Hi, here's the next one: a benchtop glucose analyzer for hospital labs and bigger practices. They run dozens of glucose readings every morning, and somebody stands there feeding them in one at a time. I want them to load at least 50 samples, press start and walk away. Results go to a colour touchscreen and onto 57 mm paper, and out by RS-232 or USB. Staff wear gloves, so find a place for an 8 mm stylus. We'd sell about 200 a year as a mid-priced product, so cost counts, but it has to look like lab equipment.

Samples come in ordinary 2 ml reaction cups (10.8 mm body, 13 mm rim, 42 mm tall with the lid), each with 1 ml of diluted blood. The lids stay shut and take up to 20 N to pierce. Use no more than 0.5 ml of each, and leave no trace of one sample in the next. Going from any cup to any other, with drawing and cleaning but without the reading itself, may take 15 s. We keep the enzyme electrode we already buy: 8 mm across, 20 mm long, with a 14 mm membrane. It drifts with temperature, so keep the machine's own heat away from it.

It stands on a bench under cupboards: at most 450 wide, 520 deep and 240 high, and 7.5 kg loaded, so one person can carry it. Power is an outside 12 V adapter, 24 W. Cleaning solution and waste stay in bottles outside, on Luer connectors. Staff want to take the whole sample load out at once and fill it elsewhere. Between runs, nothing they do with it may damage what pierces the lids, and it has to survive a hand leaning on its edge with 100 N. Expect spills and daily wiping with mild detergent. Staff also change the membrane and any tubing that wears, with one hand tool at most.

**Design reasoning**

## What the cups ask for

Fifty 13 mm rims need a pitch of about 14.5 mm. Each lid asks for 20 N, straight down. A 1 ml filling with 0.5 ml to spend limits the volume between cup and electrode. The hand on the edge is the heaviest load on the structure.

## One circle, one vertical needle

| Choice | Taken | Alternative | Why it loses |
|---|---|---|---|
| Cup layout | One ring turning under a needle that only rises and falls | 5 x 10 rack, about 144 x 71 mm | Smaller, but needs two horizontal drives, with wires and tube following |
| Rinsing | Block on the needle's own line | Separate wash well | Needs sideways travel |
| Pump place | After the cell, sucking | Before the cell | About 107 mm of 1 mm pump tube adds 84 µl; flushing 189 µl 3.8 times takes 0.72 ml |
| Sample line | 0.5 mm bore | 1 mm bore | 0.35 m would hold 275 µl |
| Carousel drive | 3:1 belt | Direct motor | A full step moves the cup 4.2 mm instead of 1.4 mm |
| Housing | Cut and bent sheet | Moulded shell | Large tools for 200 a year |

The cup circle has a radius of 134 mm and 58 divisions: 2π x 134 / 58 = 14.5 mm. Fifty-five hold cups. Three stay blank, so that no lid stands under the needle when parked. The 288 mm disc sits front left. Screen and printer share a console on the right, and the lift stands in a tower behind.

## Through the lid and back out

The needle travels 45 mm down. Its point stops 2.5 mm above the cup's inside bottom. On the way up, a cup that clings rises 3.3 mm and meets an aluminium hold-down, which strips it off.

The needle is 60 mm in front of the lead screw, so 20 N tilts the carriage with 1.2 N m. The bushes span 44 mm: friction is 2 x 1.2 / 0.044 x 0.15 = 8 N, and the screw pushes 28 N.

The needle is 1.2 mm hard-drawn tube. Fixed above and held sideways only by the lid, it buckles at 2.05 x π² x 193,000 x 0.099 / 54² = 133 N. The lift's current is set to 0.8 A. The screw's 75 N peak leaves 75 / 1.4 = 54 N on the needle; I allow for a stall at 65 N, to be measured.

| Axis | Needs | Has, rated |
|---|---|---|
| Carousel | 0.008 kg m² x 10.5 rad/s² (60°/s in 0.1 s) = 0.08 N m | 0.35 N m |
| Lift | 28 N | 40 N |
| Pump | 3 rollers x 2 N drag (assumed) x 13 mm = 0.08 N m | 0.12 N m |

All three use 42 mm steppers. An index disc has a slot for each cup. Its 0.8 mm slot at 25.5 mm radius confirms the cup within about 2 mm, and the needle descends only while a slot is in the light barrier.

## Rinsing on the way home

The last 3 mm of lift draw the point into the wash block, 0.7 mm above a slit silicone wiper that closes beneath it. An O-ring seals above. Solution flows over the point, in through the eye, and on through needle, tube and cell. One pump therefore draws the sample and rinses.

## The volume between cup and waste

Needle, tube and cell hold about 105 µl. A pump turn moves at most 0.785 mm² x 2π x 13.1 mm = 65 µl; I expect 57 µl after the rollers' share. Seven turns fill and nine rinse. At two turns a second, the narrow line costs about 0.26 bar of suction (8 x 0.001 x 0.35 x 1.14e-7 / (π x 0.00025⁴)).

The cell's chamber is 5 mm across and 1.2 mm deep. Its inlet is lowest and its outlet highest, so air leaves.

## A hand on the rim

100 N at 141 mm is 14.1 N m. Two 608 bearings 30 mm apart carry 470 N each, against about 1.3 kN static. At the 8 mm upper bearing seat the spindle sees 32 x 14,100 / (π x 8³) = 280 MPa. Annealed 303 would yield, so the spindle is hardened 420. A 3 mm folded bridge carries it, with two extra feet below.

## A rotor that goes on one way

The rotor lifts 2 mm off a spigot and slides forward off a key pin. Turned wrongly and held level, an empty one stands on the pin 5.5 mm high, and the knob's stud, which engages 5 mm, cannot bite. Lifted too far when parked, the disc meets the hold-down after 6.3 mm, still 1.5 mm below the wash block. Three legs let it stand on a bench with the cups hanging free.

A folded guard stands in front of needle and wash block and at both sides, from the hold-down's lower end up to the cap. Without it, a loaded rotor at the pin's height would strike the wash block with its lids, 0.7 mm above the block's lower end, and one more than 22 mm too high would strike the bare needle with its edge. Lids at the pin's height now meet the guard, 2.2 mm above its lower edge. If 100 N push on the middle of that edge and a strip 20 mm high carries them, the 1.5 mm sheet gives 100 x 42³ / (48 x 70,000 x 5.6) = 0.4 mm at 140 MPa; it yields from about 160 MPa, and the wash block is 1.5 mm behind it. The guard is 43.5 mm wide and the lids beside the blank places are 44.6 mm apart, so the parked rotor lifts past it with 0.5 mm at each side. If it stands further off than that, a lid meets the guard after 3.3 mm, but the rotor is off its spigot after 2 mm and still comes out.

## Materials for two hundred a year

| Pieces | Material | Process and what it asks |
|---|---|---|
| Shell, cheeks, frames | Acrylic, 3 and 5 mm | Laser; shell hot-bent at 3 mm inside radius; middle frame faced to fit its slit |
| Floor, bridge, upright, brackets, panels, needle guard | 5052-H32, 1.5 to 3 mm | Laser and folding; clinch nuts supply threads |
| Rotor disc | 5052-H32, 4 mm | Laser, centre reamed |
| Hub, rotor boss, bearing housing, knob, pump spool | 6061-T6 | Turned; bearing seats in one chucking |
| Lift plates, carriage, needle arm, hold-down | 6061-T6 | Milled; guide bores in one set-up |
| Spindle | 420 | Turned, hardened, ground |
| Needle, point, fittings, barbs | 316 | Drawn tube or turned bar |
| Head, cap, pump track, drip tray | Acetal | Milled |
| Wash block | Acetal | Turned, then milled |
| Cell block and cover | Acrylic | Milled, polished |
| Printer strap | 301 spring steel | Laser and folding |

Motors, belt, bearings, lead nut, sensors, electrode, display, printer, needle seals and connectors are bought.

## Keeping wet, warm and wired apart

Cell and pump have separate brackets with 11 mm of air between them. Both hang over one drip tray behind the rear door; motors and boards stand in front of the brackets or beside them. Air enters through the floor near the cell and leaves above the pump motor. The electrode's amplifier sits higher, under a shield.

No wire crosses a moving joint; only the sample tube does, in a loop behind the lift. Plugs with equal ways on one board share a pin-out, so a swapped lead does no electrical harm.

## Building and opening it

Carousel drive, pump, cell and lift are built separately and screwed to the floor plate. The bonded housing is lowered over them. The main board follows from below on its tray, then head, needle unit, needle guard, hub and rotor, and last the rear panel.

Two thumb screws open the rear door. Pump tube and cover need no tool, and the membrane one hex key. The sample tube also needs the head's cap off, with one screwdriver.

## Against the brief

| Target | Verdict |
|---|---|
| 50 samples | Met: 55 |
| 20 N through closed lids | Met: 28 N at the screw, 40 N rated |
| 0.5 ml a sample | Met: at most 7 x 65 µl = 0.45 ml |
| 15 s between cups | Met: with ramps, half a turn 3.1, down 1.2, fill 3.5, up 1.2, rinse 4.5 = 13.5 s |
| No trace carried over | To be tested |
| Own heat off the electrode | To be tested; estimated under 0.5 K at the cell's seat in a full run |
| 450 x 520 x 240 mm | Met as drawn, still without the cover: 400 x 469 x 216 over the fittings |
| 7.5 kg loaded | Met as drawn, still without the cover: about 6.7 kg, of which cups and paper 0.16 |
| 12 V, 24 W | Not shown yet: three motors 12 (the lift's at 0.8 A), printer and display 9, logic 1 = 22 W, but with estimated losses; to be measured while pump and printer run. Above 24 W, printing must wait for the pump |
| 100 N on the edge | Spindle and bearings hold, and so does the disc: a single 30 x 4 mm spoke would see 100 x 86 / 80 = 108 MPa of about 160; rim sag to be tested |
| No damage between runs | Met for lifting the parked rotor out; missed when a power cut leaves the needle in a cup, until the cover named below locks the rotor in. A loaded rotor pushed in wrongly turned or too high strikes the guard, which at 100 N gives 0.4 mm of the 1.5 mm behind it; the push is to be tested |
| Screen, paper, ports, Luer, stylus | Met: 3.5 inch colour touchscreen, 57 mm roll, RS-232 and USB-B, two Luer sockets, 9 mm bore for the 8 mm stylus |
| One-tool service | Met: a hex key for the membrane, a screwdriver for the sample tube, none for the pump tube |
| Spills and wiping | To be tested; a collar and an overhanging skirt guard the spindle hole |
| Mid price | Not costed; parts and hours, cover included, must be priced before release |

The trade-offs are mine. I estimate the loaded rim to sink 3.8 mm, and the cups have 4.5 mm below them. A power cut during drawing leaves the needle in a cup, so the machine must restart and park before the rotor comes off. There is no stop button: the rear switch cuts all drives. As the needle comes down within reach of a hand, with up to 65 N, carousel and needle need a clear cover before release; its lock must hold without current and open only with the needle up, the lift's drive off, and the carousel parked and held, as unscrewing the knob could turn it. It adds cost, and must fit into the 0.8 kg and 24 mm of height that are left. The model still lacks this cover with its lock. The wash nipple has a short M2 thread in acetal and must be seated gently. Acrylic crazes under alcohol, so daily wiping takes mild detergent, and spilt blood a disinfectant without alcohol, which must be chosen and tested on acrylic and bare aluminium before release.

design.py (build123d, millimetres) builds the pieces and their assembly, and ends with product, the parts list, where each made piece names the folder of its shop programs. Its other words: bodies: what moves as one, the first standing still; joins: how the copies of a body hold; joints: a tree, each at 0 in the pose drawn; flexible: thin and springy; stops: copies that meet at the end of a range; couples: gears, screws, belts and cables; cables: drawn only; order: each copy with the way it comes from, and how far; show: about six seconds of the product at work; bends: pressed aside as the other moves; in_place: wound, tied or threaded where it sits; yearly: how many are made in a year; spec: the ratings, loads, sizes and flows of such a product; drives: what moves each axis; tools: tool points with their payload. Part 1 of 4:

FILE: design.py
"""Benchtop glucose analyzer: cup carousel, needle lift and peristaltic pump in a bonded acrylic housing."""
from math import asin, cos, degrees, pi, radians, sin, sqrt, tan

from build123d import *


# ---------------------------------------------------------------- Housing
WIDTH, DEPTH = 400, 460
FOOT_D, FOOT_H, FOOT_WEB, FOOT_RECESS = 20, 8, 3.5, 9  # rubber feet
DECK_Z, RISER_Z, CONSOLE_Z, TOWER_Z = 102, 118, 165, 212
RISER_Y, TOWER_Y = 212, 313
SLOPE = 30
SLOPE_Y = RISER_Y + (CONSOLE_Z - RISER_Z) / tan(radians(SLOPE))
SHELL_T, CHEEK_T, FRAME_T = 3, 3, 5
HOT_R = SHELL_T  # inside radius of the hot bends, one thickness
EDGE_R = HOT_R + SHELL_T
SHELL_X0, SHELL_X1 = CHEEK_T + FRAME_T, WIDTH - CHEEK_T - FRAME_T
MIDDLE_X = 286  # left face of the frame between tower and console
CONSOLE_X0 = MIDDLE_X + FRAME_T
CONSOLE_X = (CONSOLE_X0 + SHELL_X1) / 2
GAP, LIP_GAP, HEAD_GAP = 0.5, 1, 0.8  # between the housing and the floor plate, its front lip, and the needle head
FRAME_RIM, FRAME_CORNER = 25, 8  # round the windows that lighten the outer frames behind their cheeks
GLUE_LINE = 0.1  # at each side of the middle frame in the shell's slit
SIDE_HOLE, SIDE_HOLE_D, SIDE_SINK_D = (113, 67), 14, 18
HOLDER_D, HOLDER_L, HOLDER_BORE, HOLDER_DEPTH, HOLDER_SPIGOT = 18, 50, 9, 46, 1.5  # stylus holder behind the side opening
BLOCK, BLOCK_L, BLOCK_HOLE = 12, 20, 8  # screw blocks
INSERT_D = 4
COLLAR_D, COLLAR_H, COLLAR_BORE, DECK_HOLE = 39, 4, 31, 35  # spill collar round the spindle

# ---------------------------------------------------------------- Console
SCREEN, SCREEN_UP = (72, 55), 45  # window of a 3.5 inch display, and its middle up the slope
GLASS, CARRIER, CARRIER_HOLES = (77, 64, 5), (96, 66), (88, 52)  # the module behind the window
FOAM_T, FOAM_SQUEEZED, BOSS_D = 2, 1.35, 10
BOSS_H = GLASS[2] + FOAM_SQUEEZED
PRINTER_Y, PRINTER_FLANGE, PRINTER_RIM, PRINTER_CUTOUT = 385, 80, 1.5, 75.4
PRINTER_BODY, PRINTER_BOX, WELL_Y, WELL_Z, WELL_R = 74.6, 24, 8, -12, 21  # under the console top
LID_W, LID_FRONT, LID_REAR, LID_H, LID_WALL = 70, -29, 32, 10, 1.5
LUG_Y, LUG, LUG_PIN = (-20, 26), (3, 6, 6), 2.5  # the lid's catch and hinge
TEAR_W, TEAR_FOOT, TEAR_H, TEAR_GAP = 64, 3.5, 1.5, 1.5  # the ridge that the paper is torn on
LEDGE_W, LEDGE_H, KNUCKLE_Y, KNUCKLE_D, FEED_AT, FEED_D, FEED_H = 2, 1, (2, 26), 8, (36, -34), 4, 1  # beside the lid, and the feed button
PAPER_W, PAPER_X, PAPER_T, ROLL_D, ROLL_CORE = 57, 3, 0.2, 36, 12  # 57 mm thermal paper
STRAP_W, STRAP_Y, STRAP_SPAN, STRAP_T, STRAP_PITCH, STRAP_THREAD, STRAP_PRELOAD = 14, -26, 82, 0.8, 40, 8, 0.5

# ---------------------------------------------------------------- Floor plate and rear panel
SHEET_T, SHEET_R, THIN_T = 2, 2, 1
FLOOR_Z = FOOT_H + SHEET_T
LIP_Z, REAR_WALL_Z = 24, 60
PANEL_T = 1.5
CORNER_FEET = [(x, y) for x in (40, WIDTH - 40) for y in (45, DEPTH - 40)]
FLOOR_BLOCKS = [(x, y) for x in (SHELL_X0 + BLOCK / 2, SHELL_X1 - BLOCK / 2) for y in (30, DEPTH / 2, DEPTH - 30)]
PANEL_BLOCKS = [(SHELL_X0 + BLOCK / 2, 80), (SHELL_X0 + BLOCK / 2, 190), (MIDDLE_X - BLOCK / 2, 190), (SHELL_X1 - BLOCK / 2, 80), (SHELL_X1 - BLOCK / 2, 145)]
VENT, VENT_PITCH, VENT_COUNT, PANEL_VENT_AT, FLOOR_VENTS_AT = (30, 3), 8, 8, (335, 115), [(300, 195), (75, 370)]  # air enters by the main board and by the cell
TOWER_VENT_AT, TOWER_VENT_PITCH, TOWER_VENTS = (178, 194), 36, (3, 3)  # and leaves above the pump motor
ROCKER_AT, ROCKER_CUTOUT = (365, 36), (19.2, 12.9)
SUPPLY_X, WASTE_X, BULKHEAD_Z, BULKHEAD_D, BULKHEAD_HEX, BULKHEAD_L = 199, 219, 38, 6, 10, 9
LUER_D, LUER_BORE, LUER_L, LUER_DEPTH = 6.5, 4.3, 9, 7.5  # Luer socket, ISO 80369-7
TRAY, TRAY_OPENING, TRAY_SCREWS = (160, 108), (136, 96), [(x, y) for x in (-74, 74) for y in (-40, 40)]
HATCH_Y, HATCH, HATCH_OPENING, HATCH_SCREWS = 174, (76, 156), (62, 120), [(x, y) for x in (-18, 18) for y in (-72, 72)]
COVER_Z, COVER_CORNER = FOOT_H - SHEET_T, 4  # tray and hatch lie under the floor
DOOR_AT, DOOR, DOOR_OPENING, DOOR_SCREWS = (130, 126), (164, 106), (140, 96), [(-76, 0), (76, 0)]  # in the rear panel, behind cell and pump
HARNESS_Y, CLIPS_X, SIGNAL_Y = 376, (176, 200), 280
CLIP_BASE, CLIP_WINDOW, CLIP_WALL = 19, (14, 8), 1.5

# ---------------------------------------------------------------- Threads
PITCH = {2: 0.4, 2.5: 0.45, 3: 0.5, 4: 0.7, 6: 1}
CLEAR = {3: 3.4, 4: 4.5}
CLINCH_HOLE = {3: 4.2, 4: 5.4}
CBORE_D, CBORE_H = 6, 3.2  # for an M3 socket head
SINK_D, WASHER_T = 6.72, 0.5  # ISO 10642 and ISO 7089, M3
THUMB_D, THUMB_H, THUMB_L = 12, 2.5, 10  # DIN 653, M3
STANDOFF_L = 10

# ---------------------------------------------------------------- Stepper motors, NEMA 17
MOTOR_W, MOTOR_L, MOTOR_CORNER, MOTOR_CAP = 42.3, 34, 4, 8
MOTOR_HOLES, MOTOR_THREAD, MOTOR_PILOT, MOTOR_PILOT_H = 31, 4.5, 22, 2
SHAFT_D, SHAFT_L, SHAFT_FLAT, ROTOR_D = 5, 24, 0.5, 22
LEAD_OUT = (MOTOR_W / 2 + 3, -MOTOR_L + 5)  # where the leads leave, from the axis and from the face

# ---------------------------------------------------------------- Carousel
AXIS_X, AXIS_Y = 152.5, 147
DISC_D, DISC_T, DISC_TOP = 288, 4, 145
DISC_Z = DISC_TOP - DISC_T
CUP_R, DIVISIONS, CUPS, SEAT_D = 134, 58, 55, 11.1  # seats for 2 ml reaction cups
PLACE = 360 / DIVISIONS
CUP_ANGLES = [90 + PLACE * (1 - k) for k in range(CUPS)]
PARK = -3 * PLACE  # home: the middle one of the blank divisions stands under the needle
WINDOWS, WINDOW_R0, WINDOW_R1, SPOKE_W, WINDOW_CORNER = 6, 55, 110, 30, 6  # under the number disc
NUMBER_D, NUMBER_T = 242, 1
KNOB_D, KNOB_WAIST, KNOB_H, KNOB_LIP = 59, 53, 14, 4
CUP_D, CUP_FOOT_D, CUP_L, CUP_WALL, CUP_RIM_D, CUP_RIM, CUP_LID = 10.8, 10.4, 38.5, 0.8, 13, 1.2, 1.8
# the rotor's boss, legs and captive stud
ROTOR_BOSS_H, SPIGOT_D, DISC_SPIGOT, BOSS_SCREW_R, BOSS_THREAD, STUD_WAY_D, STUD_WEB = 14, 20, 3.5, 17, 7.5, 6.2, 4
ROTOR_SEAT_Z = DISC_Z - ROTOR_BOSS_H
LEG_D, LEG_L, LEG_R = 10, 36, 80
STUD_D, STUD_THREAD, STUD_ENGAGED, STUD_NECK_D, STUD_COLLAR_D, STUD_SHANK, KNOB_BORE = 6, 10.5, 5, 4.6, 9.5, 9, 8
# hub, spindle, bearings and belt
SPIGOT_H = 2  # all that the rotor has to rise to come off
KEY_R, KEY_D, KEY_L, KEY_PROUD = 20, 4, 10, 5.5  # a rotor that stands on the key pin is too high for the stud to bite
KEY_ANGLE, KEY_FLARE, KEY_FLARE_R = 90 - PARK, 30, 22  # parked, the key slot opens to the rear
ROTOR_SOCKET, KEY_SLOT_H = SPIGOT_H + 0.5, KEY_PROUD + 0.5
HUB_Z, HUB_SEAT_Z, HUB_D, HUB_WAIST, HUB_FLANGE, SKIRT_H, SKIRT_BORE, HUB_BORE, HUB_SCREW_Z = 104, 108, 48, 22, 5, 8, 42, 10, 117
BRIDGE_Z, BRIDGE_T, BRIDGE_R, BRIDGE_W, BRIDGE_FEET, BRIDGE_Y0, BRIDGE_Y1, TAB_W, TAB_Z = 62, 3, 4, 74, 118, -36, 148, 58, 88
BRIDGE_ROWS, BRIDGE_SCREW_X, BRIDGE_FOOT_X = (-20, 135), 50, 66
BRIDGE_SCREWS = [(x * BRIDGE_SCREW_X, y) for x in (-1, 1) for y in BRIDGE_ROWS]
FEET = CORNER_FEET + [(AXIS_X + x * BRIDGE_FOOT_X, AXIS_Y + BRIDGE_ROWS[0]) for x in (-1, 1)]  # two more stand beside the spindle
TIE_X, TIE_Z, TIE_SLOT, ACCESS_D = 23, 78, 1.5, 5
BEARING_D, BEARING_BORE, BEARING_W, BEARING_SPAN, INNER_RING_D = 22, 8, 7, 30, 12.5  # 608
UPPER_BEARING_Z = BRIDGE_Z + BEARING_SPAN
SHOULDER_Z = UPPER_BEARING_Z + BEARING_W
HOUSING_D, HOUSING_H, HOUSING_FLANGE_D, HOUSING_FLANGE, HOUSING_PILOT_D, HOUSING_PILOT, HOUSING_LIP_D = 28, 41, 69, 5, 26, 2.8, 19
HOUSING_SCREWS = [(x, y) for x in (-20, 20) for y in (-22, 22)]
CIRCLIP_D, CIRCLIP_T, CIRCLIP_GROOVE = 23, 1, 1.1  # DIN 472, 22
SPINDLE_Z, SPINDLE_TOP, SPINDLE_COLLAR, FLAT_DEPTH, FLAT_L = 35, ROTOR_SEAT_Z + SPIGOT_H - 0.5, 12, 0.5, 10
STUD_L = DISC_TOP + NUMBER_T - SPINDLE_TOP + STUD_ENGAGED
JOURNAL_D, PRESS_SEAT_D, HUB_SEAT_D = BEARING_BORE - 0.01, BEARING_BORE + 0.005, HUB_BORE - 0.02  # the lower ring slides (g5), the upper is pressed on (k5)
WAVE_T, ECLIP_GROOVE, ECLIP_T, ECLIP_D, ECLIP_SLOT = 0.5, 7, 0.9, 14, 0.95  # DIN 6799, 7
PRELOAD_L = 3.2  # the sleeve that brings wave washer and clip out below pilot and bridge
ECLIP_Z = BRIDGE_Z - PRELOAD_L - WAVE_T - ECLIP_T
BELT_PITCH, BELT_L, BELT_W, BELT_T, PITCH_LINE = 2, 200, 6, 0.65, 0.254  # GT2
PINION_TEETH, WHEEL_TEETH = 20, 60
PINION_R, WHEEL_R = (n * BELT_PITCH / (2 * pi) for n in (PINION_TEETH, WHEEL_TEETH))
BELT_FREE = BELT_L - pi * (PINION_R + WHEEL_R)
BELT_CENTRES = (BELT_FREE + sqrt(BELT_FREE**2 - 8 * (WHEEL_R - PINION_R) ** 2)) / 4
PULLEY_Z, PULLEY_HUB, PULLEY_FLANGE, PULLEY_W, PINION_HUB_D, WHEEL_HUB_D = 40, 7, 1, 7, 16, 25
TENSION = 3  # travel of the motor in its slots
TANG, TANG_L = (-2.3, 2.8), 0.7  # two unequal flats on the spindle's end: the index disc fits one way only
INDEX_D, INDEX_T, INDEX_SLOT, INDEX_SLOT_R, HOME_SLOT_W = 59, 0.8, (5, 0.8), 25.5, 2.5
INDEX_Z = SPINDLE_Z + TANG_L - INDEX_T / 2
BARRIER, BARRIER_EAR, BARRIER_BODY, BARRIER_SLOT, BARRIER_PITCH, BARRIER_HOLE = (24.5, 6.3, 10.8), 3.2, 12, 3.2, 19, 3.3

# ---------------------------------------------------------------- Needle head
NEEDLE_Y = AXIS_Y + CUP_R
STROKE, OVERRUN = 45, 0.5
RISE = 3  # the last of the stroke, which draws the point up into the wash block
DIP = STROKE - RISE
UPRIGHT_Y = TOWER_Y + SHELL_T + 1  # the head's seat on the lift
HEAD_W, HEAD_Y, BROW_Y, BROW_Z, HEAD_TOP = 74, 293, 290.5, 192, 203
HEAD_Z = 114  # lower end, behind the disc
BAY_W, BAY_Y, SLOT_W, SLOT_Z, SLOT_R = 44, 310, 11, 124, 4
CAP_TOP, CAP_REAR, CAP_CORNER_Y, CAP_BOW, NOTCH_Y = 215.5, 325, 279, 9, 323
CAP_SCREW_X, CAP_SCREW_Y, CAP_SINK_D, CAP_SCREW_L = 28, 297, 7.5, 25
CAP_POCKET_W, CAP_POCKET_Y, CAP_ROOF, CAP_POCKET_R = 20, 275, 1.5, 3.5
HEAD_SCREW_X, HEAD_SCREW_Z = 16, 120
EYE_X, EYE_Z, EYE, EYE_EAR, EYE_EAR_T = 14, 134, (8, 14, 16), 12, 2  # cup sensor
PLUG_WAY, PLUG_WAY_RECESS = (15, 7), (17.5, 9.5)  # passes a four-way plug
WASH_HOLE, WAY_D, WAY_RECESS = (11, 182), 4, (8, 1.5)  # the recess clears a grommet
PORT_Z, WASH_ABOVE, WASH_BELOW = 157.6, 4.2, 4.8  # the wash block's side port, and its ends above and below
WASH_NOSE_D, WASH_ROOT_D, WASH_D, WASH_NECK_D, WASH_TOP_D, WASH_BAND, FORK_T = 5.2, 5.8, 10, 5.5, 8, 1.7, 1.5
GLAND_FLANGE, GLAND_CONE = 0.8, 0.6
# in the wash block, from below: its lip, the wiper, the lantern, the O-ring and the gland
WASH_LIP, WASH_LIP_D, WIPER_D, WIPER_T, WIPER_SLIT, WIPER_ROOM = 0.5, 2, 3.2, 0.8, (1.9, 0.04), 1.1
SEAL_SEAT_D, SEAL_FLOOR, SEAL_ROOM, SEAL_CORD, GLAND_BORE = 2.95, 1.4, 1.25, 1, 1.5
LANTERN_D, LANTERN_BORE, LANTERN_COLLAR, LANTERN_HOLE, LANTERN_HOLE_UP = 2.4, 1.7, 0.8, 0.7, 0.75
WIPER_Z = WASH_LIP - WASH_BELOW
LANTERN_Z = WIPER_Z + WIPER_ROOM
LANTERN_L, GLAND_L = SEAL_FLOOR - LANTERN_Z, WASH_ABOVE - SEAL_FLOOR - SEAL_ROOM
WASH_FLOAT, NECK_FLATS, LOCK_D, LOCK_L, LOCK_FLOOR = 0.5, 4.5, 2, 6, 3  # play in the hold-down's keyhole, the flats that pass its throat, and the locking screw
PORT_FACE, PORT_THREAD, PORT_THREAD_L, PORT_RELIEF = 4.6, 2, 3, (1.5, 0.9)  # the wash nipple's seat and its M2 thread
PORT_BORE, PORT_WAY, PORT_COLLAR_D, PORT_COLLAR, PORT_FLATS, PORT_FLATS_L, PORT_STEM_D, PORT_BARB_D, PORT_TIP_D = 0.7, 0.8, 3, 1.8, 2.5, 1.2, 1.4, 1.6, 1.3
NIPPLE_D, NIPPLE_L, NIPPLE_BORE, NIPPLE_HOLE, NIPPLE_IN = 1.3, 10, 0.8, 1.35, 3
HOLD_H, HOLD_RIGHT, HOLD_NOSE, HOLD_WING_T, HOLD_SCREW_X, HOLD_R = 9.5, 6, 3.5, 4, 15, 2
HOLD_TOP, HOLD_LEFT = PORT_Z + WASH_BAND + FORK_T, LOCK_FLOOR + WASH_FLOAT + LOCK_L
GUARD_W, GUARD_Y, GUARD_T, GUARD_FEET, GUARD_SCREWS = 43.5, 273, 1.5, 72, [(x, z) for x in (-29.5, 29.5) for z in (160, 180)]  # passes between the lids beside the blank divisions
NEEDLE_D, NEEDLE_BORE, NEEDLE_Z = 1.2, 0.5, 153.5
NEEDLE_EYE_D, NEEDLE_EYE_UP, WAIST_D, WAIST_L, WAIST_SLOPE = 0.4, 1.5, 0.9, 0.6, 20
WAIST_RAMP = (NEEDLE_D - WAIST_D) / 2 / tan(radians(WAIST_SLOPE))
POINT_L, POINT_CONE, POINT_SHANK = 1.7, 1.4, 1  # closed piercing point, which stands out under the wash block
# needle fitting, arm and sample tube under the cap
FITTING_Z, FITTING_D, FITTING_NOSE, FITTING_END, FITTING_DEPTH, FITTING_FLAT, FITTING_FLAT_L = 207.2, 3, 2.5, 10, 10.3, 0.2, 3.5
NEEDLE_TOP = FITTING_Z - 0.5
ARM_W, ARM_Y, ARM_TOP, ARM_UNDER, WEB_Y, ARM_SEAT_Y, WEB_Z, ARM_BEVEL = 10, 286.5, 209.7, 204.6, 311, 324, 167, 11
ARM_SCREWS_Z, ARM_CLAMP_Y, ARM_CLAMP_D, ARM_ROOT_R, ARM_WAY_D = (171, 180), 289.3, 2.5, 1.5, 2.1
ARM_WELL_Y, ARM_WELL, ARM_GROOVE_W, ARM_GROOVE_Z = 298.5, (12, 5), 1.5, 206
SAMPLE_TUBE_D, SAMPLE_BORE = 1.6, 0.5
BARB_L, SAMPLE_BARB_IN, SAMPLE_BARB_NECK_D, SAMPLE_BARB_D, SAMPLE_BARB_TIP_D, SAMPLE_BARB_CONE = 5, 9, 0.75, 0.95, 0.7, 1.5
GUIDE_D, GUIDE_WALL, GUIDE_R, GUIDE_UP, GUIDE_BACK = 2.5, 0.25, 9, 35, 32.5  # the sample tube's guide: its bend, and its legs from the corner

# ---------------------------------------------------------------- Lift
SCREW_Y, LIFT_REAR = 341, 365
LEAD_D, LEAD_PITCH, LEAD_STARTS, LEAD_L = 6, 2, 2, 104  # Tr6x4 P2
LEAD = LEAD_PITCH * LEAD_STARTS
PLATE_T, PLATE_W, MOTOR_PLATE_Z, PLATE_CORNER = 8, HEAD_W - 2 * SHEET_T - 0.3, 90, 3
CARRIAGE_H, CARRIAGE_W, CARRIAGE_FRONT, CARRIAGE_REAR, TONGUE_W, TONGUE_Y, CARRIAGE_R, TONGUE_R = 44, 66, -7, 9, 14, 322.5, 3, 5.5
GUIDE_AT = (-10, -17.5, 19.5)  # the corner of the sample tube's guide, on the carriage
CARRIAGE_Z = MOTOR_PLATE_Z + PLATE_T + OVERRUN + DIP
TOP_PLATE_Z = CARRIAGE_Z + CARRIAGE_H + RISE + OVERRUN
ROD_X, ROD_SEAT_D, ROD_D, ROD_SEAT, BUSH_D, BUSH_L = 27, 6, 5.96, 3, 8, 10
ROD_L = TOP_PLATE_Z - MOTOR_PLATE_Z - PLATE_T + 2 * ROD_SEAT
NUT_D, NUT_L, NUT_FLANGE_D, NUT_FLANGE, NUT_PITCH, NUT_WAY = 10, 15, 22, 3.5, 16, 24
SIDE_SCREWS_Y, GROMMET_Y, GROMMET_HOLE, GROMMET_D, GROMMET_LIP = (328, 354), 330, 6, 7.6, 1.2
RELIEF, RELIEF_H = 7, 5.5  # beside the foot of a folded channel
UPRIGHT_FOOT, UPRIGHT_SCREWS = 42, [(-20, 14), (20, 14), (0, 33)]
HOME_Y, VANE_X, VANE_BASE, VANE_H, VANE_L, VANE_Z, VANE_SCREWS = 358.5, -16, 21, 17, 11.5, 22, (4, 13)

# ---------------------------------------------------------------- Pump
PUMP_X, PUMP_Y, PUMP_Z = 160, 418, 115  # the motor's face
PUMP_BRACKET_W, PUMP_BRACKET_SIDE, BRACKET_TOP, BRACKET_FOOT = 70, 30, 155, 28
WET_Y = PUMP_Y + SHEET_T  # the rear face of both brackets: pump head, cell and drip tray stand behind it, motors and boards before it
PUMP_SCREWS = [(-18, 16), (18, 16)]
TRACK_W, TRACK_BELOW, TRACK_ABOVE, TRACK_T, TRACK_FLOOR, TRACK_WALL, TRACK_CORNER = 58, 29, 33, 18, 4, 5, 6
TRACK_SPIGOT_D, TRACK_SPIGOT = 27.6, 1.8  # reaches through the bracket to the motor's pilot
ROLLERS, ROLLER_R, ROLLER_D, ROLLER_L, PIN_D, PIN_L = 4, 9, 8, 6.6, 3, 12
HOSE_D, HOSE_BORE, HOSE_PINCH, HOSE_THROAT = 3, 1, 1.6, 2.4  # the rollers shut the tube and squeeze its two walls by a fifth
TRACK_R = ROLLER_R + ROLLER_D / 2 + HOSE_PINCH
HOSE_R = TRACK_R - HOSE_D / 2
FILL_TURNS, RINSE_TURNS = 7, 9  # 57 microlitres a turn; needle, sample tube and cell hold 105
SPOOL_Z, SPOOL_D, SPOOL_CHEEK, SPOOL_CORE, SPOOL_HUB_D, SPOOL_HUB, NOTCH_W, NOTCH_R = 7, 28.4, 2.5, 9, 13, 6, 8, 13.5
HOSE_Z = SPOOL_Z + PIN_L / 2
PUMP_COVER_T, PUMP_COVER_SCREWS = 3, [(-22, 24), (22, -21)]
BARB_D, BARB_FLANGE_D, BARB_FLANGE = 1.5, 6, 2
DRIP_X, DRIP_Z, DRIP, DRIP_BACK, DRIP_BACK_H, DRIP_WALL, DRIP_CORNER, DRIP_SCREWS = 130, 66, (128, 32, 10), 4, 20, 2, 3.5, [(-40, 15), (40, 15)]
TUBE_CLIP_Z, TUBE_CLIP_THROAT = 17.5, 1.2  # an open clip for the sample tube in the drip tray's back

# ---------------------------------------------------------------- Measuring cell and amplifier
CELL_X, CELL_Z, CELL_W, CELL_H, CELL_T, CELL_COVER_W, CELL_COVER_T, CELL_CORNER, CELL_SCREWS = 90, 125, 44, 34, 12, 24, 8, 2, 24
CELL_EARS = [(17, 10), (-17, -10)]
RECESS_D, RECESS, COVER_SPIGOT, MEMBRANE_T = 14, 2.4, 1, 0.2
GASKET_T, GASKET_BORE, GASKET_D, LOBES, LOBE_W, LOBE_GRIP = 1.5, 5, 10, 3, 3, 0.15
CELL_PORT_D, ELECTRODE_D, ELECTRODE_L, NTC_D, NTC_L = 1, 8, 20, 1.6, 12
CELL_PORT_X = (GASKET_BORE - CELL_PORT_D) / 2  # the ports lie at the chamber's lowest and highest point
CELL_BRACKET_W, CELL_BRACKET_SIDE, CELL_BRACKET_SCREWS, CELL_WAY = 48, 20, [(-9, 16), (9, 16)], 10  # the way is an open notch for the electrode
AIR_GAP_X = (CELL_X + CELL_BRACKET_W / 2 + PUMP_X - PUMP_BRACKET_W / 2) / 2  # the middle of the 11 between the two brackets, where the sample tube passes
AMP_BRACKET_X, AMP_BRACKET_W, AMP_BRACKET_Y, AMP_BRACKET_SIDE, AMP_BRACKET_H = AXIS_X - HEAD_W / 2, 80, 369, 47, 70
AMP_X, AMP_Z = 74, 170
SHIELD_W, SHIELD_SPAN, SHIELD_H, SHIELD_FEET, SHIELD_SCREWS = 40, 42, 20, 64, 55

# ---------------------------------------------------------------- Boards
BOARD_T, BOARD_CORNER, BOARD_HOLE = 1.6, 2, 3.2
MAIN_Z, PORT_BOARD_Z = COVER_Z + STANDOFF_L, FOOT_H + STANDOFF_L
MAIN_AT, MAIN_BOARD, MAIN_HOLES = (295, 275), (130, 90), [(x, y) for x in (-60, 0, 60) for y in (-40, 40)]
PORT_AT, PORT_BOARD, PORT_HOLES = (290, 435.5), (100, 44), [(x, y) for x in (-45, 45) for y in (-12, 12)]
AMP_BOARD, AMP_HOLES = (64, 34), [(x, y) for x in (-28, 28) for y in (-13, 13)]
# JST XH headers: ways, x, y, angle. On each board, headers with the same number of ways have the same pin-out, so that a lead which fits does no harm
MAIN_HEADERS = {"carousel motor": (4, -58, -24, 90), "lift motor": (4, -58, 0, 90), "pump motor": (4, -58, 24, 90),
                "carousel home": (3, -46, 38, 0), "lift home": (3, -31, 38, 0), "cup sensor": (3, -16, 38, 0), "amplifier": (5, 14, 38, 0),
                "power": (2, 28, 38, 0), "data": (7, 43, 38, 0), "printer": (6, 58, 18, 90), "display": (6, 58, -20, 90)}
PORT_HEADERS = {"port data": (7, -26, -15, 0), "port power": (2, 2, -15, 0), "switch": (3, 32, -15, 0)}
AMP_HEADERS = {"electrode": (4, -27, 0, 90), "signal": (5, 27, 0, 90)}
XH_WAYS = range(2, 8)
XH_PITCH, XH_END, XH_W, XH_H, XH_WALL, XH_OFFSET, XH_FLOOR, XH_MATED, XH_GRIP = 2.5, 2.45, 5.75, 7, 0.8, -0.525, 2, 9.8, 0.06
DSUB_X, DSUB_UP, DSUB_SHELL, DSUB_SCREWS, DSUB_FLANGE, DSUB_DEPTH = -22, 6.3, (16.3, 7.9), 25, (30.8, 12.5), 12  # DE-9
USB_X, USB = 9, (12, 16, 11)  # type B
JACK_X, JACK, JACK_UP, JACK_BORE = 29, (9, 14, 11), 6.5, 6.3  # 5.5 x 2.1
DSUB_LEGS_Y, USB_LEGS_Y, USB_LEG_D = 13, 14.2, 2.3  # where the sockets' legs pass the connector board
JACK_LEG, JACK_LEGS = (3, 1), [(0, 8.8, 0), (0, 14.8, 0), (-4.7, 11.8, 90)]
EDGE_BREAK, LEAD_IN = 0.5, 0.3

# ---------------------------------------------------------------- Fits
COLLAR_SPIGOT_D, HOLDER_SPIGOT_D = DECK_HOLE - 0.3, SIDE_HOLE_D - 0.3  # room for glue
ELECTRODE_HOLE, NTC_HOLE, GUIDE_HOLE = ELECTRODE_D + 0.1, NTC_D + 0.1, GUIDE_D + 0.1  # room for glue
POINT_SHANK_D, FITTING_HOLE = NEEDLE_BORE - 0.04, NEEDLE_D + 0.05  # slip fits, welded
KEY_SEAT, PIN_SEAT, STUD_SHANK_D, GLAND_D = KEY_D - 0.03, PIN_D - 0.03, KNOB_BORE + 0.04, SEAL_SEAT_D + 0.07  # pressed
SPACER_D, HUB_SPIGOT_D, KEY_HOLE, SPOOL_BORE = BEARING_D - 0.1, SPIGOT_D - 0.05, KEY_D + 0.07, SHAFT_D + 0.02  # slip fits
NUT_BORE, PILOT_BORE, ARM_SEAT_W, FITTING_BODY_D, COVER_SPIGOT_D = NUT_D + 0.1, MOTOR_PILOT + 0.1, ARM_W + 0.1, FITTING_D - 0.04, RECESS_D - 0.15  # slip fits
PRELOAD_BORE, TANG_PLAY, HOLD_WING, NECK_TOP = BEARING_BORE + 0.1, 0.05, (BAY_W - 0.1) / 2, WASH_BAND + FORK_T + 0.1  # slip fits
LANTERN_COLLAR_D, FORK_THROAT = SEAL_SEAT_D - 0.07, NECK_FLATS + 0.2  # slip fits
FORK_D, WASH_ROOM, LOCK_NOTCH = WASH_NECK_D + 2 * WASH_FLOAT, WASH_D / 2 + WASH_FLOAT, LOCK_D + 2 * WASH_FLOAT  # the wash block floats, and finds the needle's line
TRACK_BORE = MOTOR_PILOT + 0.05  # centres the track on the spool
ROLLER_BORE = PIN_D + 0.1  # running fit

UP, DOWN, LEFT, RIGHT, FRONT, REAR = (0, 0, 1), (0, 0, -1), (-1, 0, 0), (1, 0, 0), (0, -1, 0), (0, 1, 0)
BOTTOM = (Align.CENTER, Align.CENTER, Align.MIN)
TOP = (Align.CENTER, Align.CENTER, Align.MAX)


# ================================================================ Sketch and feature helpers
def facing(point, way):
    """A place whose z axis points the given way."""
    return Plane(origin=point, z_dir=way).location


def frame_at(origin, x_dir, z_dir):
    return Plane(origin, x_dir, z_dir).location


def outline(*corners):
    """A polygon; a third number rounds that corner."""
    with BuildSketch() as shape:
        Polygon(*[c[:2] for c in corners], align=None)
        for x, y, radius in (c for c in corners if len(c) > 2):
            fillet(shape.vertices().sort_by_distance((x, y, 0))[0], radius)
    return shape.sketch


def folded(points, thickness, radius):
    """The section of a bent sheet that lies to the right of a line of points."""
    line = [Vector(*p[:2]) for p in points]
    ways = [(b - a).normalized() for a, b in zip(line, line[1:])]
    near, far = [], []
    for point, before, after in zip(line, [ways[0], *ways], [*ways, ways[-1]]):
        other = point + (before + after).cross(Vector(UP)) * (thickness / (1 + before.dot(after)))
        turn = before.cross(after).Z
        radii = [(), ()] if abs(turn) < 1e-6 else [(radius,), (radius + thickness,)][:: 1 if turn > 0 else -1]
        near.append((point.X, point.Y, *radii[0]))
        far.append((other.X, other.Y, *radii[1]))
    return outline(*near, *far[::-1])


def section(*corners):
    """The half section of a round piece from (diameter, z); a third number chamfers that corner."""
    with BuildSketch() as shape:
        Polygon(*[(c[0] / 2, c[1]) for c in corners], align=None)
        for d, z, size in (c for c in corners if len(c) > 2):
            chamfer(shape.vertices().sort_by_distance((d / 2, z, 0))[0], size)
    return Plane.XZ * shape.sketch


def across(sketch, x0, x1, mode=Mode.ADD):
    """Extrudes a (y, z) sketch from x0 to x1."""
    extrude(Plane.YZ.offset(x0) * sketch, amount=x1 - x0, dir=RIGHT, mode=mode)


def along(sketch, y0, y1, mode=Mode.ADD):
    """Extrudes an (x, z) sketch from y0 to y1."""
    extrude(Plane.XZ.offset(-y0) * sketch, amount=y1 - y0, dir=REAR, mode=mode)


def upward(sketch, z0, z1, mode=Mode.ADD):
    """Extrudes an (x, y) sketch from z0 to z1."""
    extrude(Plane.XY.offset(z0) * sketch, amount=z1 - z0, dir=UP, mode=mode)


def holes(points, way, d, depth):
    """Holes into the face that looks the given way."""
    with Locations(*[facing(p, way) for p in points]):
        Hole(d / 2, depth)


def drill_depth(d, depth):
    return depth + 3 * PITCH[d]


def tapped(points, way, d, depth):
    """Blind tapped holes, drilled three pitches deeper."""
    holes(points, way, d, depth)
    holes(points, way, d - PITCH[d], drill_depth(d, depth))


def polar(radius, angle):
    return radius * cos(radians(angle)), radius * sin(radians(angle))


def ring(outside, bore, height):
    with BuildPart() as part:
        Cylinder(outside / 2, height, align=BOTTOM)
        Hole(bore / 2)
    return part.part


MOTOR_SQUARE = [(x * MOTOR_HOLES / 2, y * MOTOR_HOLES / 2) for x in (-1, 1) for y in (-1, 1)]
MOTOR_DIAMOND = [polar(MOTOR_HOLES / sqrt(2), 90 * k) for k in range(4)]
ROLLER_PINS = [polar(ROLLER_R, 45 + 360 * k / ROLLERS) for k in range(ROLLERS)]
SCREEN_PLANE = Plane((CONSOLE_X, RISER_Y + SCREEN_UP * cos(radians(SLOPE)), RISER_Z + SCREEN_UP * sin(radians(SLOPE))), RIGHT, (0, -sin(radians(SLOPE)), cos(radians(SLOPE))))
FRONT_LINE = [(0, FOOT_H), (0, DECK_Z, EDGE_R)]
TOWER_LINE = [(TOWER_Y, DECK_Z, HOT_R), (TOWER_Y, TOWER_Z, EDGE_R), (DEPTH, TOWER_Z)]
SLOPE_LINE = [(RISER_Y, RISER_Z, EDGE_R), (SLOPE_Y, CONSOLE_Z, EDGE_R)]
CONSOLE_LINE = [(RISER_Y, DECK_Z, HOT_R), *SLOPE_LINE, (DEPTH, CONSOLE_Z)]
TOE_Y = RISER_Y - HOT_R


# ================================================================ Housing
def make_shell():
    """One blank, bent hot into front, deck, tower and console."""
    slit_left, slit_right = MIDDLE_X - GLUE_LINE, CONSOLE_X0 + GLUE_LINE
    with BuildPart() as part:
        across(folded(FRONT_LINE + TOWER_LINE, SHELL_T, HOT_R), SHELL_X0, slit_left)
        across(folded(FRONT_LINE + [(TOE_Y, DECK_Z)], SHELL_T, HOT_R), slit_left, slit_right)
        across(folded(FRONT_LINE + CONSOLE_LINE, SHELL_T, HOT_R), slit_right, SHELL_X1)
        holes([(AXIS_X, AXIS_Y, DECK_Z)], UP, DECK_HOLE, SHELL_T)
        with Locations((AXIS_X, NOTCH_Y, HEAD_Z - HEAD_GAP)):  # notch for the needle head
            Box(HEAD_W + 2 * HEAD_GAP, NOTCH_Y - BAY_Y, TOWER_Z, align=(Align.CENTER, Align.MAX, Align.MIN), mode=Mode.SUBTRACT)
        with BuildSketch(SCREEN_PLANE):
            RectangleRounded(*SCREEN, 0.5)
        extrude(amount=-SHELL_T, mode=Mode.SUBTRACT)
        with BuildSketch(Plane.XY.offset(CONSOLE_Z)), Locations((CONSOLE_X, PRINTER_Y)):
            RectangleRounded(PRINTER_CUTOUT, PRINTER_CUTOUT, 1.5)
        extrude(amount=-SHELL_T, mode=Mode.SUBTRACT)
    return part.part


def frame_window(front, *top):
    """A window from the given front edge to the rear, under these corners."""
    low, deck, rear = FOOT_H + FRAME_RIM, DECK_Z - FRAME_RIM, DEPTH - FRAME_RIM
    return outline(*[(y, z, FRAME_CORNER) for y, z in ((front, low), (front, deck), (top[0][0], deck), *top, (rear, top[-1][1]), (rear, low))])


def make_left_frame():
    with BuildPart() as part:
        across(outline(*FRONT_LINE, *TOWER_LINE, (DEPTH, FOOT_H)), 0, FRAME_T)
        across(frame_window(FRAME_RIM, (TOWER_Y + FRAME_RIM, TOWER_Z - FRAME_RIM)), 0, FRAME_T, Mode.SUBTRACT)
    return part.part


def make_left_cheek():
    with BuildPart() as part:
        across(outline(*FRONT_LINE, *TOWER_LINE, (DEPTH, FOOT_H)), 0, CHEEK_T)
    return part.part


def make_right_frame():
    with BuildPart() as part:
        across(outline(*FRONT_LINE, *CONSOLE_LINE, (DEPTH, FOOT_H)), 0, FRAME_T)
        across(frame_window(SIDE_HOLE[0] + FRAME_RIM, (RISER_Y + FRAME_RIM, RISER_Z - FRAME_RIM), (SLOPE_Y + FRAME_RIM, CONSOLE_Z - FRAME_RIM)), 0, FRAME_T, Mode.SUBTRACT)
        holes([(FRAME_T, *SIDE_HOLE)], RIGHT, SIDE_HOLE_D, FRAME_T)
    return part.part


def make_right_cheek():
    with BuildPart() as part:
        across(outline(*FRONT_LINE, *CONSOLE_LINE, (DEPTH, FOOT_H)), 0, CHEEK_T)
        with Locations(facing((CHEEK_T, *SIDE_HOLE), RIGHT)):
            CounterSinkHole(SIDE_HOLE_D / 2, SIDE_SINK_D / 2, counter_sink_angle=90)
    return part.part


def make_middle_frame():
    """Faced to thickness, it stands in the slit between the shell's tower and console arms, and leaves the two rooms joined."""
    under_deck, under_top, behind = DECK_Z - SHELL_T, CONSOLE_Z - SHELL_T, TOWER_Y + SHELL_T + BLOCK
    with BuildPart() as part:
        across(outline((TOE_Y, under_deck), (TOE_Y, DECK_Z), (RISER_Y, DECK_Z), *SLOPE_LINE, (TOWER_Y, CONSOLE_Z), *TOWER_LINE[1:],
                       (DEPTH, under_top), (behind, under_top, EDGE_R), (behind, under_deck, EDGE_R)), 0, FRAME_T)
    return part.part


def make_console_cheek():
    with BuildPart() as part:
        across(outline((RISER_Y, DECK_Z), *SLOPE_LINE, (TOWER_Y, CONSOLE_Z), TOWER_LINE[0]), 0, CHEEK_T)
    return part.part


def make_tower_cheek():
    with BuildPart() as part:
        across(outline((TOWER_Y, CONSOLE_Z), *TOWER_LINE[1:], (DEPTH, CONSOLE_Z)), 0, CHEEK_T)
    return part.part


def make_screw_block():
    with BuildPart() as part:
        Box(BLOCK, BLOCK_L, BLOCK, align=TOP)
        Hole(INSERT_D / 2, BLOCK_HOLE)
    return part.part


def make_display_boss():
    with BuildPart() as part:
        revolve(section((INSERT_D, 0), (BOSS_D, 0), (BOSS_D, BOSS_H, LEAD_IN), (INSERT_D, BOSS_H)), Axis.Z)
    return part.part


def make_deck_collar():
    with BuildPart() as part:
        revolve(section((COLLAR_BORE, -SHELL_T), (COLLAR_SPIGOT_D, -SHELL_T, EDGE_BREAK), (COLLAR_SPIGOT_D, 0), (COLLAR_D, 0), (COLLAR_D, COLLAR_H, EDGE_BREAK), (COLLAR_BORE, COLLAR_H)), Axis.Z)
    return part.part


def make_stylus_holder():
    with BuildPart() as part:
        revolve(section((0, -HOLDER_L), (HOLDER_D, -HOLDER_L), (HOLDER_D, 0), (HOLDER_SPIGOT_D, 0), (HOLDER_SPIGOT_D, HOLDER_SPIGOT, 0.3),
                        (HOLDER_BORE, HOLDER_SPIGOT, 1), (HOLDER_BORE, HOLDER_SPIGOT - HOLDER_DEPTH), (0, HOLDER_SPIGOT - HOLDER_DEPTH)), Axis.Z)
    return part.part


# ================================================================ Display and printer
def make_display_glass():
    with BuildPart() as part:
        Box(*GLASS, align=TOP)
    return part.part


def make_display_gasket():
    with BuildPart() as part:
        with BuildSketch():
            Rectangle(*GLASS[:2])
            Rectangle(SCREEN[0] + 0.5, SCREEN[1] + 0.5, mode=Mode.SUBTRACT)
        extrude(amount=-FOAM_T)
    return part.part


def make_display_carrier():
    """The module's own board, with its socket underneath."""
    with BuildPart() as part:
        Box(*CARRIER, BOARD_T, align=TOP)
        with GridLocations(*CARRIER_HOLES, 2, 2):
            Hole(BOARD_HOLE / 2)
        with Locations(Pos(0, 0, -BOARD_T) * Rot(180, 0, 0)):
            add(make_header(4))
    return part.part


PRINTER_SOCKET = Pos(0, -PRINTER_BODY / 2 + XH_H, -PRINTER_BOX / 2 - 3) * Rot(90, 0, 0)


def lid_lugs(more, mode):
    """The lugs at the lid's sides, with their pins."""
    for side in (-1, 1):
        with Locations(*[(side * (LID_W / 2 - LID_WALL / 2), y, PRINTER_RIM) for y in LUG_Y]):
            Box(LID_WALL + more, LUG[1] + more, LUG[2] + more, align=TOP, mode=mode)
            with Locations((0, 0, -LUG[2] / 2)):
                Cylinder((LUG_PIN + more) / 2, LUG[0] + more, rotation=(0, 90, 0), mode=mode)


def make_printer_case():
    half = PRINTER_BODY / 2
    with BuildPart() as part:
        with BuildSketch():
            RectangleRounded(PRINTER_FLANGE, PRINTER_FLANGE, 1)
        extrude(amount=PRINTER_RIM)
        chamfer(part.edges().group_by(Axis.Z)[-1], EDGE_BREAK)
        with BuildSketch():
            RectangleRounded(PRINTER_BODY, PRINTER_BODY, 1.5)
        extrude(amount=-PRINTER_BOX)
        with Locations((PAPER_X, WELL_Y, WELL_Z)):  # paper well
            Cylinder(WELL_R + 2, PAPER_W + 6, rotation=(0, 90, 0))
            Cylinder(WELL_R, PAPER_W + 1, rotation=(0, 90, 0), mode=Mode.SUBTRACT)
        with Locations((0, 0, PRINTER_RIM)):
            Box(2 * half, 2 * half, WELL_R, align=BOTTOM, mode=Mode.SUBTRACT)
        with Locations((PAPER_X, LID_FRONT - 1.5, PRINTER_RIM)):  # paper path over the print head
            Box(PAPER_W + 1, WELL_Y - LID_FRONT, 5, align=(Align.CENTER, Align.MIN, Align.MAX), mode=Mode.SUBTRACT)
        tear = LID_FRONT - TEAR_GAP
        across(outline((tear - TEAR_FOOT, PRINTER_RIM), (tear, PRINTER_RIM), (tear, PRINTER_RIM + TEAR_H), (tear - 0.5, PRINTER_RIM + TEAR_H)), -TEAR_W / 2, TEAR_W / 2)
        for x in (-LID_W / 2 - LEDGE_W - 0.2, LID_W / 2 + 0.2):  # ledges beside the lid, with the knuckles of its catch and hinge
            with BuildSketch(Plane.YZ.offset(x)):
                with Locations(*[(y, 0) for y in KNUCKLE_Y]):
                    Circle(KNUCKLE_D / 2)
                split(bisect_by=Plane.XZ, keep=Keep.BOTTOM)
                with Locations((LID_FRONT, 0)):
                    Rectangle(LID_REAR - LID_FRONT, PRINTER_RIM + LEDGE_H, align=Align.MIN)
            extrude(amount=LEDGE_W)
        with Locations((*FEED_AT, PRINTER_RIM)):
            Cylinder(FEED_D / 2, FEED_H, align=BOTTOM)
        lid_lugs(0.1, Mode.SUBTRACT)
        with Locations(PRINTER_SOCKET * Pos(0, 0, XH_FLOOR)):
            add(plug_body(6, XH_H), mode=Mode.SUBTRACT)
        tapped([(x * STRAP_PITCH / 2, STRAP_Y, -PRINTER_BOX) for x in (-1, 1)], DOWN, 3, STRAP_THREAD)
    return part.part


def lid_section(inset):
    front, rear, top = LID_FRONT + inset, LID_REAR - inset, LID_H - inset
    with BuildSketch() as shape:
        with BuildLine():
            Spline((front, PRINTER_RIM), (front + 9, top - 2), (0, top), (rear - 13, top - 2.5), (rear, PRINTER_RIM))
            Line((rear, PRINTER_RIM), (front, PRINTER_RIM))
        make_face()
    return shape.sketch


def make_printer_lid():
    with BuildPart() as part:
        across(lid_section(0), -LID_W / 2, LID_W / 2)
        across(lid_section(LID_WALL), LID_WALL - LID_W / 2, LID_W / 2 - LID_WALL, Mode.SUBTRACT)
        lid_lugs(0, Mode.ADD)
    return part.part


def make_paper():
    """The roll in its well, and the printed strip curling back over the lid."""
    roll_z = WELL_Z - WELL_R + ROLL_D / 2
    with BuildPart() as part:
        with BuildSketch(Plane.YZ):
            with BuildLine():
                feed = Polyline((WELL_Y, -1), (LID_FRONT + 1, -1))
                turn = TangentArc(feed @ 1, (LID_FRONT - 1, 1), tangent=(-1, 0))
                Spline(turn @ 1, (LID_FRONT + 7, LID_H), (0, LID_H + 4), (LID_REAR - 8, LID_H + 1.5), (LID_REAR + 10, LID_H - 1), tangents=((0, 1), (1, -0.1)))
                offset(amount=PAPER_T, side=Side.LEFT)
            make_face()
            with Locations((WELL_Y, roll_z)):
                Circle(ROLL_D / 2)
                Circle(ROLL_CORE / 2, mode=Mode.SUBTRACT)
        extrude(amount=PAPER_W / 2, both=True)
    return part.part


def make_printer_strap():
    """A leaf spring, drawn as bent: its legs press on the console top from below with about 20 N each."""
    half, height = STRAP_SPAN / 2, PRINTER_BOX - SHELL_T + STRAP_PRELOAD
    with BuildPart() as part:
        along(folded([(-half, height), (-half, 0), (half, 0), (half, height)], STRAP_T, 4 * STRAP_T), -STRAP_W / 2, STRAP_W / 2)
        holes([(x * STRAP_PITCH / 2, 0, 0) for x in (-1, 1)], UP, CLEAR[3], STRAP_T)
    return part.part


# ================================================================ Rotor: disc, knob, cups
KEY_AT = polar(KEY_R, KEY_ANGLE)
BOSS_SCREWS, LEGS = ([polar(radius, start + 120 * k) for k in range(3)] for radius, start in ((BOSS_SCREW_R, KEY_ANGLE + 60), (LEG_R, 90)))


def make_disc():
    with BuildPart() as part:
        with BuildSketch() as plan:
            Circle(DISC_D / 2)
            with BuildSketch(mode=Mode.SUBTRACT) as windows:
                Circle(WINDOW_R1)
                Circle(WINDOW_R0, mode=Mode.SUBTRACT)
                with PolarLocations(0, WINDOWS, 90):
                    Rectangle(DISC_D, SPOKE_W, align=(Align.MIN, Align.CENTER), mode=Mode.SUBTRACT)
                fillet(windows.vertices(), WINDOW_CORNER)
            with Locations(*[polar(CUP_R, a) for a in CUP_ANGLES]):
                Circle(SEAT_D / 2, mode=Mode.SUBTRACT)
        extrude(amount=DISC_T)
        Hole(SPIGOT_D / 2)
        with Locations(KEY_AT):
            Hole(KEY_SEAT / 2)
        with Locations(*[(x, y, DISC_T) for x, y in BOSS_SCREWS + LEGS]):
            CounterSinkHole(CLEAR[3] / 2, SINK_D / 2, counter_sink_angle=90)
    return part.part

def key_ways():
    """The slot in which the hub's key pin enters the boss from the side, and its flared mouth."""
    end = HUB_D / 2 + KEY_D
    half = KEY_HOLE / 2 + (end - KEY_FLARE_R) * tan(radians(KEY_FLARE))
    with BuildSketch() as slot:
        SlotCenterPoint((HUB_D / 2, 0), (KEY_R, 0), KEY_HOLE)
    mouth = outline((end - half / tan(radians(KEY_FLARE)), 0, 0.45 * KEY_D), (end, -half), (end, half))
    return [Rot(0, 0, KEY_ANGLE) * way for way in (slot.sketch, mouth)]


def make_rotor_boss():
    """Screwed and dowelled under the disc. It slides in over the hub's spigot until the key pin ends in its slot, and there drops on to its seat.

    The stud is screwed through the tapped web, and is then captive; the bore under the web guides it, so that the knob is a steady handle.
    """
    top = ROTOR_BOSS_H + DISC_SPIGOT
    with BuildPart() as part:
        revolve(section((SPIGOT_D, 0, LEAD_IN), (HUB_D, 0, EDGE_BREAK), (HUB_D, ROTOR_BOSS_H, EDGE_BREAK), (HUB_SPIGOT_D, ROTOR_BOSS_H), (HUB_SPIGOT_D, top, EDGE_BREAK),
                        (STUD_D, top), (STUD_D, top - STUD_WEB), (STUD_WAY_D, top - STUD_WEB), (STUD_WAY_D, ROTOR_SOCKET), (SPIGOT_D, ROTOR_SOCKET)), Axis.Z)
        with Locations((*KEY_AT, ROTOR_BOSS_H)):
            CounterSinkHole(KEY_HOLE / 2, KEY_HOLE / 2 + LEAD_IN, counter_sink_angle=90)
        for way in key_ways():
            upward(way, 0, KEY_SLOT_H, Mode.SUBTRACT)
        tapped([(x, y, ROTOR_BOSS_H) for x, y in BOSS_SCREWS], UP, 3, BOSS_THREAD)
    return part.part


def make_rotor_leg():
    """On three of these the loaded rotor stands on a bench, with its cups hanging free."""
    with BuildPart() as part:
        revolve(section((0, -LEG_L), (LEG_D, -LEG_L, EDGE_BREAK), (LEG_D, 0, EDGE_BREAK), (0, 0)), Axis.Z)
        tapped([(0, 0, 0)], UP, 3, BOSS_THREAD)
    return part.part


def make_number_disc():
    with BuildPart() as part:
        Cylinder(NUMBER_D / 2, NUMBER_T, align=BOTTOM)
        Hole((SPIGOT_D + 0.4) / 2)
    return part.part


def make_knob():
    """Clamps the rotor on the hub, and is its handle once unscrewed."""
    lip = KNOB_H - KNOB_LIP
    with BuildPart() as part:
        revolve(section((0, STUD_SHANK + 1), (KNOB_BORE, STUD_SHANK + 1), (KNOB_BORE, 0, LEAD_IN), (KNOB_WAIST, 0, EDGE_BREAK),
                        (KNOB_WAIST, lip), (KNOB_D, lip, EDGE_BREAK), (KNOB_D, KNOB_H, EDGE_BREAK), (0, KNOB_H)), Axis.Z)
    return part.part


def make_knob_stud():
    """Origin: the face of its collar, which lies on the knob."""
    neck = STUD_THREAD - STUD_L
    with BuildPart() as part:
        revolve(section((0, -STUD_L), (STUD_D, -STUD_L, 0.7), (STUD_D, neck), (STUD_NECK_D, neck), (STUD_NECK_D, -NUMBER_T), (STUD_COLLAR_D, -NUMBER_T), (STUD_COLLAR_D, 0),
                        (STUD_SHANK_D, 0), (STUD_SHANK_D, STUD_SHANK, EDGE_BREAK), (0, STUD_SHANK)), Axis.Z)
    return part.part


def make_cup():
    """A 2 ml cup with its lid shut and pierced; the hinge points to -x."""
    top, tip = CUP_RIM + CUP_LID, CUP_FOOT_D / 2 - CUP_L
    with BuildPart() as part:
        with BuildSketch(Plane.XZ):
            with BuildLine():
                Polyline((CUP_FOOT_D / 2, tip), (CUP_D / 2, 0), (CUP_RIM_D / 2, 0), (CUP_RIM_D / 2, top - 0.6), (CUP_RIM_D / 2 - 0.6, top), (3.8, top), (3.4, 0.3), (0.8, 0.3), (0.8, 0),
                         (CUP_D / 2 - CUP_WALL, 0), (CUP_FOOT_D / 2 - CUP_WALL, tip))
                CenterArc((0, tip), CUP_FOOT_D / 2 - CUP_WALL, 0, -90)
                Line((0, CUP_WALL - CUP_L), (0, -CUP_L))
                CenterArc((0, tip), CUP_FOOT_D / 2, -90, 90)
            make_face()
        revolve(axis=Axis.Z)
        with Locations((CUP_RIM_D / 2, 0, top - 1.2)):  # thumb tab
            Box(2.4, 5, 1)
        with BuildSketch(Plane.XZ), Locations((-CUP_RIM_D / 2 - 2, top / 2 + 0.1)):  # hinge loop
            SlotOverall(6.4, top - 0.2)
            SlotOverall(4, top - 1.4, mode=Mode.SUBTRACT)
        extrude(amount=2, both=True)
    return part.part


# ================================================================ Needle head; x and y are taken from the needle, or from the head's seat
HOLD_Z = HOLD_TOP - HOLD_H
HOLD_SCREW_Z = HOLD_TOP - HOLD_H / 2
UPPER_SCREW_Z = TOP_PLATE_Z + PLATE_T / 2
HEAD_SCREWS = [(x * HEAD_SCREW_X, z) for x in (-1, 1) for z in (HEAD_SCREW_Z, UPPER_SCREW_Z)]
HEAD_TAPS = [(-HOLD_SCREW_X, HOLD_SCREW_Z), (HOLD_SCREW_X, HOLD_SCREW_Z), (EYE_X, EYE_Z + EYE_EAR)]
CAP_THREAD = 14.5


def upright_slot(size, x, z):
    with BuildSketch() as shape, Locations((x, z)):
        SlotOverall(*size, rotation=90)
    return shape.sketch


def head_slot_outline(top):
    half, foot = SLOT_W / 2, SLOT_Z - HEAD_Z - SLOT_W / 2
    return outline((-half, top), (-half, foot, SLOT_R), (half, foot, SLOT_R), (half, top))


def make_head():
    """Origin: the middle of the lower edge of its seat."""
    front, brow, bay, height = HEAD_Y - UPRIGHT_Y, BROW_Y - UPRIGHT_Y, BAY_Y - UPRIGHT_Y, HEAD_TOP - HEAD_Z
    on_wall = lambda points: [(x, bay, z - HEAD_Z) for x, z in points]
    with BuildPart() as part:
        across(outline((0, 0), (0, height), (brow, height), (brow, BROW_Z - HEAD_Z), (front, BROW_Z - HEAD_Z), (front, 0)), -HEAD_W / 2, HEAD_W / 2)
        upward(outline((-BAY_W / 2, brow), (BAY_W / 2, brow), (BAY_W / 2, bay), (-BAY_W / 2, bay)), 0, height, Mode.SUBTRACT)
        along(head_slot_outline(height), bay, 0, Mode.SUBTRACT)
        holes(on_wall(HEAD_SCREWS), FRONT, CLEAR[3], -bay)
        holes(on_wall(HEAD_SCREWS), FRONT, CBORE_D, CBORE_H)
        holes(on_wall([WASH_HOLE]), FRONT, WAY_D, -bay)
        holes([(WASH_HOLE[0], 0, WASH_HOLE[1] - HEAD_Z)], REAR, *WAY_RECESS)
        along(upright_slot(PLUG_WAY, EYE_X, EYE_Z - HEAD_Z), bay, 0, Mode.SUBTRACT)
        along(upright_slot(PLUG_WAY_RECESS, EYE_X, EYE_Z - HEAD_Z), -WAY_RECESS[1], 0, Mode.SUBTRACT)
        holes(on_wall(HEAD_TAPS), FRONT, 3, -bay)
        tapped([(x * CAP_SCREW_X, CAP_SCREW_Y - UPRIGHT_Y, height) for x in (-1, 1)], UP, 4, CAP_THREAD)
        tapped([(x, front, z - HEAD_Z) for x, z in GUARD_SCREWS], FRONT, 3, THREAD_L + 0.5)
    return part.part


def cap_pocket_outline():
    half, near, far = CAP_POCKET_W / 2, CAP_POCKET_Y - NEEDLE_Y, NOTCH_Y - NEEDLE_Y - 2
    return outline(*[(x, y, CAP_POCKET_R) for x, y in ((-half, near), (half, near), (half, far), (-half, far))])


def make_head_cap():
    """Origin: on the needle's line, in the face that lies on the head."""
    half, corner, rear, height = HEAD_W / 2, CAP_CORNER_Y - NEEDLE_Y, CAP_REAR - NEEDLE_Y, CAP_TOP - HEAD_TOP
    step = UPRIGHT_Y - NEEDLE_Y
    with BuildPart() as part:
        with BuildSketch():
            with BuildLine():
                Polyline((half, corner), (half, rear), (-half, rear), (-half, corner))
                ThreePointArc((-half, corner), (0, corner - CAP_BOW), (half, corner))
            make_face()
        extrude(amount=height)
        with Locations((0, step, 0)):  # the lip over the tower top
            Box(HEAD_W, rear - step, TOWER_Z + HEAD_GAP - HEAD_TOP, align=(Align.CENTER, Align.MIN, Align.MIN), mode=Mode.SUBTRACT)
        upward(cap_pocket_outline(), 0, height - CAP_ROOF, Mode.SUBTRACT)
        with Locations(*[(x * CAP_SCREW_X, CAP_SCREW_Y - NEEDLE_Y, height) for x in (-1, 1)]):
            CounterSinkHole(CLEAR[4] / 2, CAP_SINK_D / 2, counter_sink_angle=90)
    return part.part


def hold_down_outline():
    back, wing = BAY_Y - NEEDLE_Y, BAY_Y - NEEDLE_Y - HOLD_WING_T
    return outline((-HOLD_LEFT, -HOLD_NOSE), (HOLD_RIGHT, -HOLD_NOSE), (HOLD_RIGHT, wing, HOLD_R), (HOLD_WING, wing), (HOLD_WING, back),
                   (-HOLD_WING, back), (-HOLD_WING, wing), (-HOLD_LEFT, wing, HOLD_R))


def wash_room_outline(more=0):
    """The room for the wash block's band, open to the front and the right."""
    front, right = -HOLD_NOSE - more, HOLD_RIGHT + more
    return outline((-WASH_ROOM, front), (right, front), (right, WASH_ROOM), (-WASH_ROOM, WASH_ROOM, WASH_D / 2))
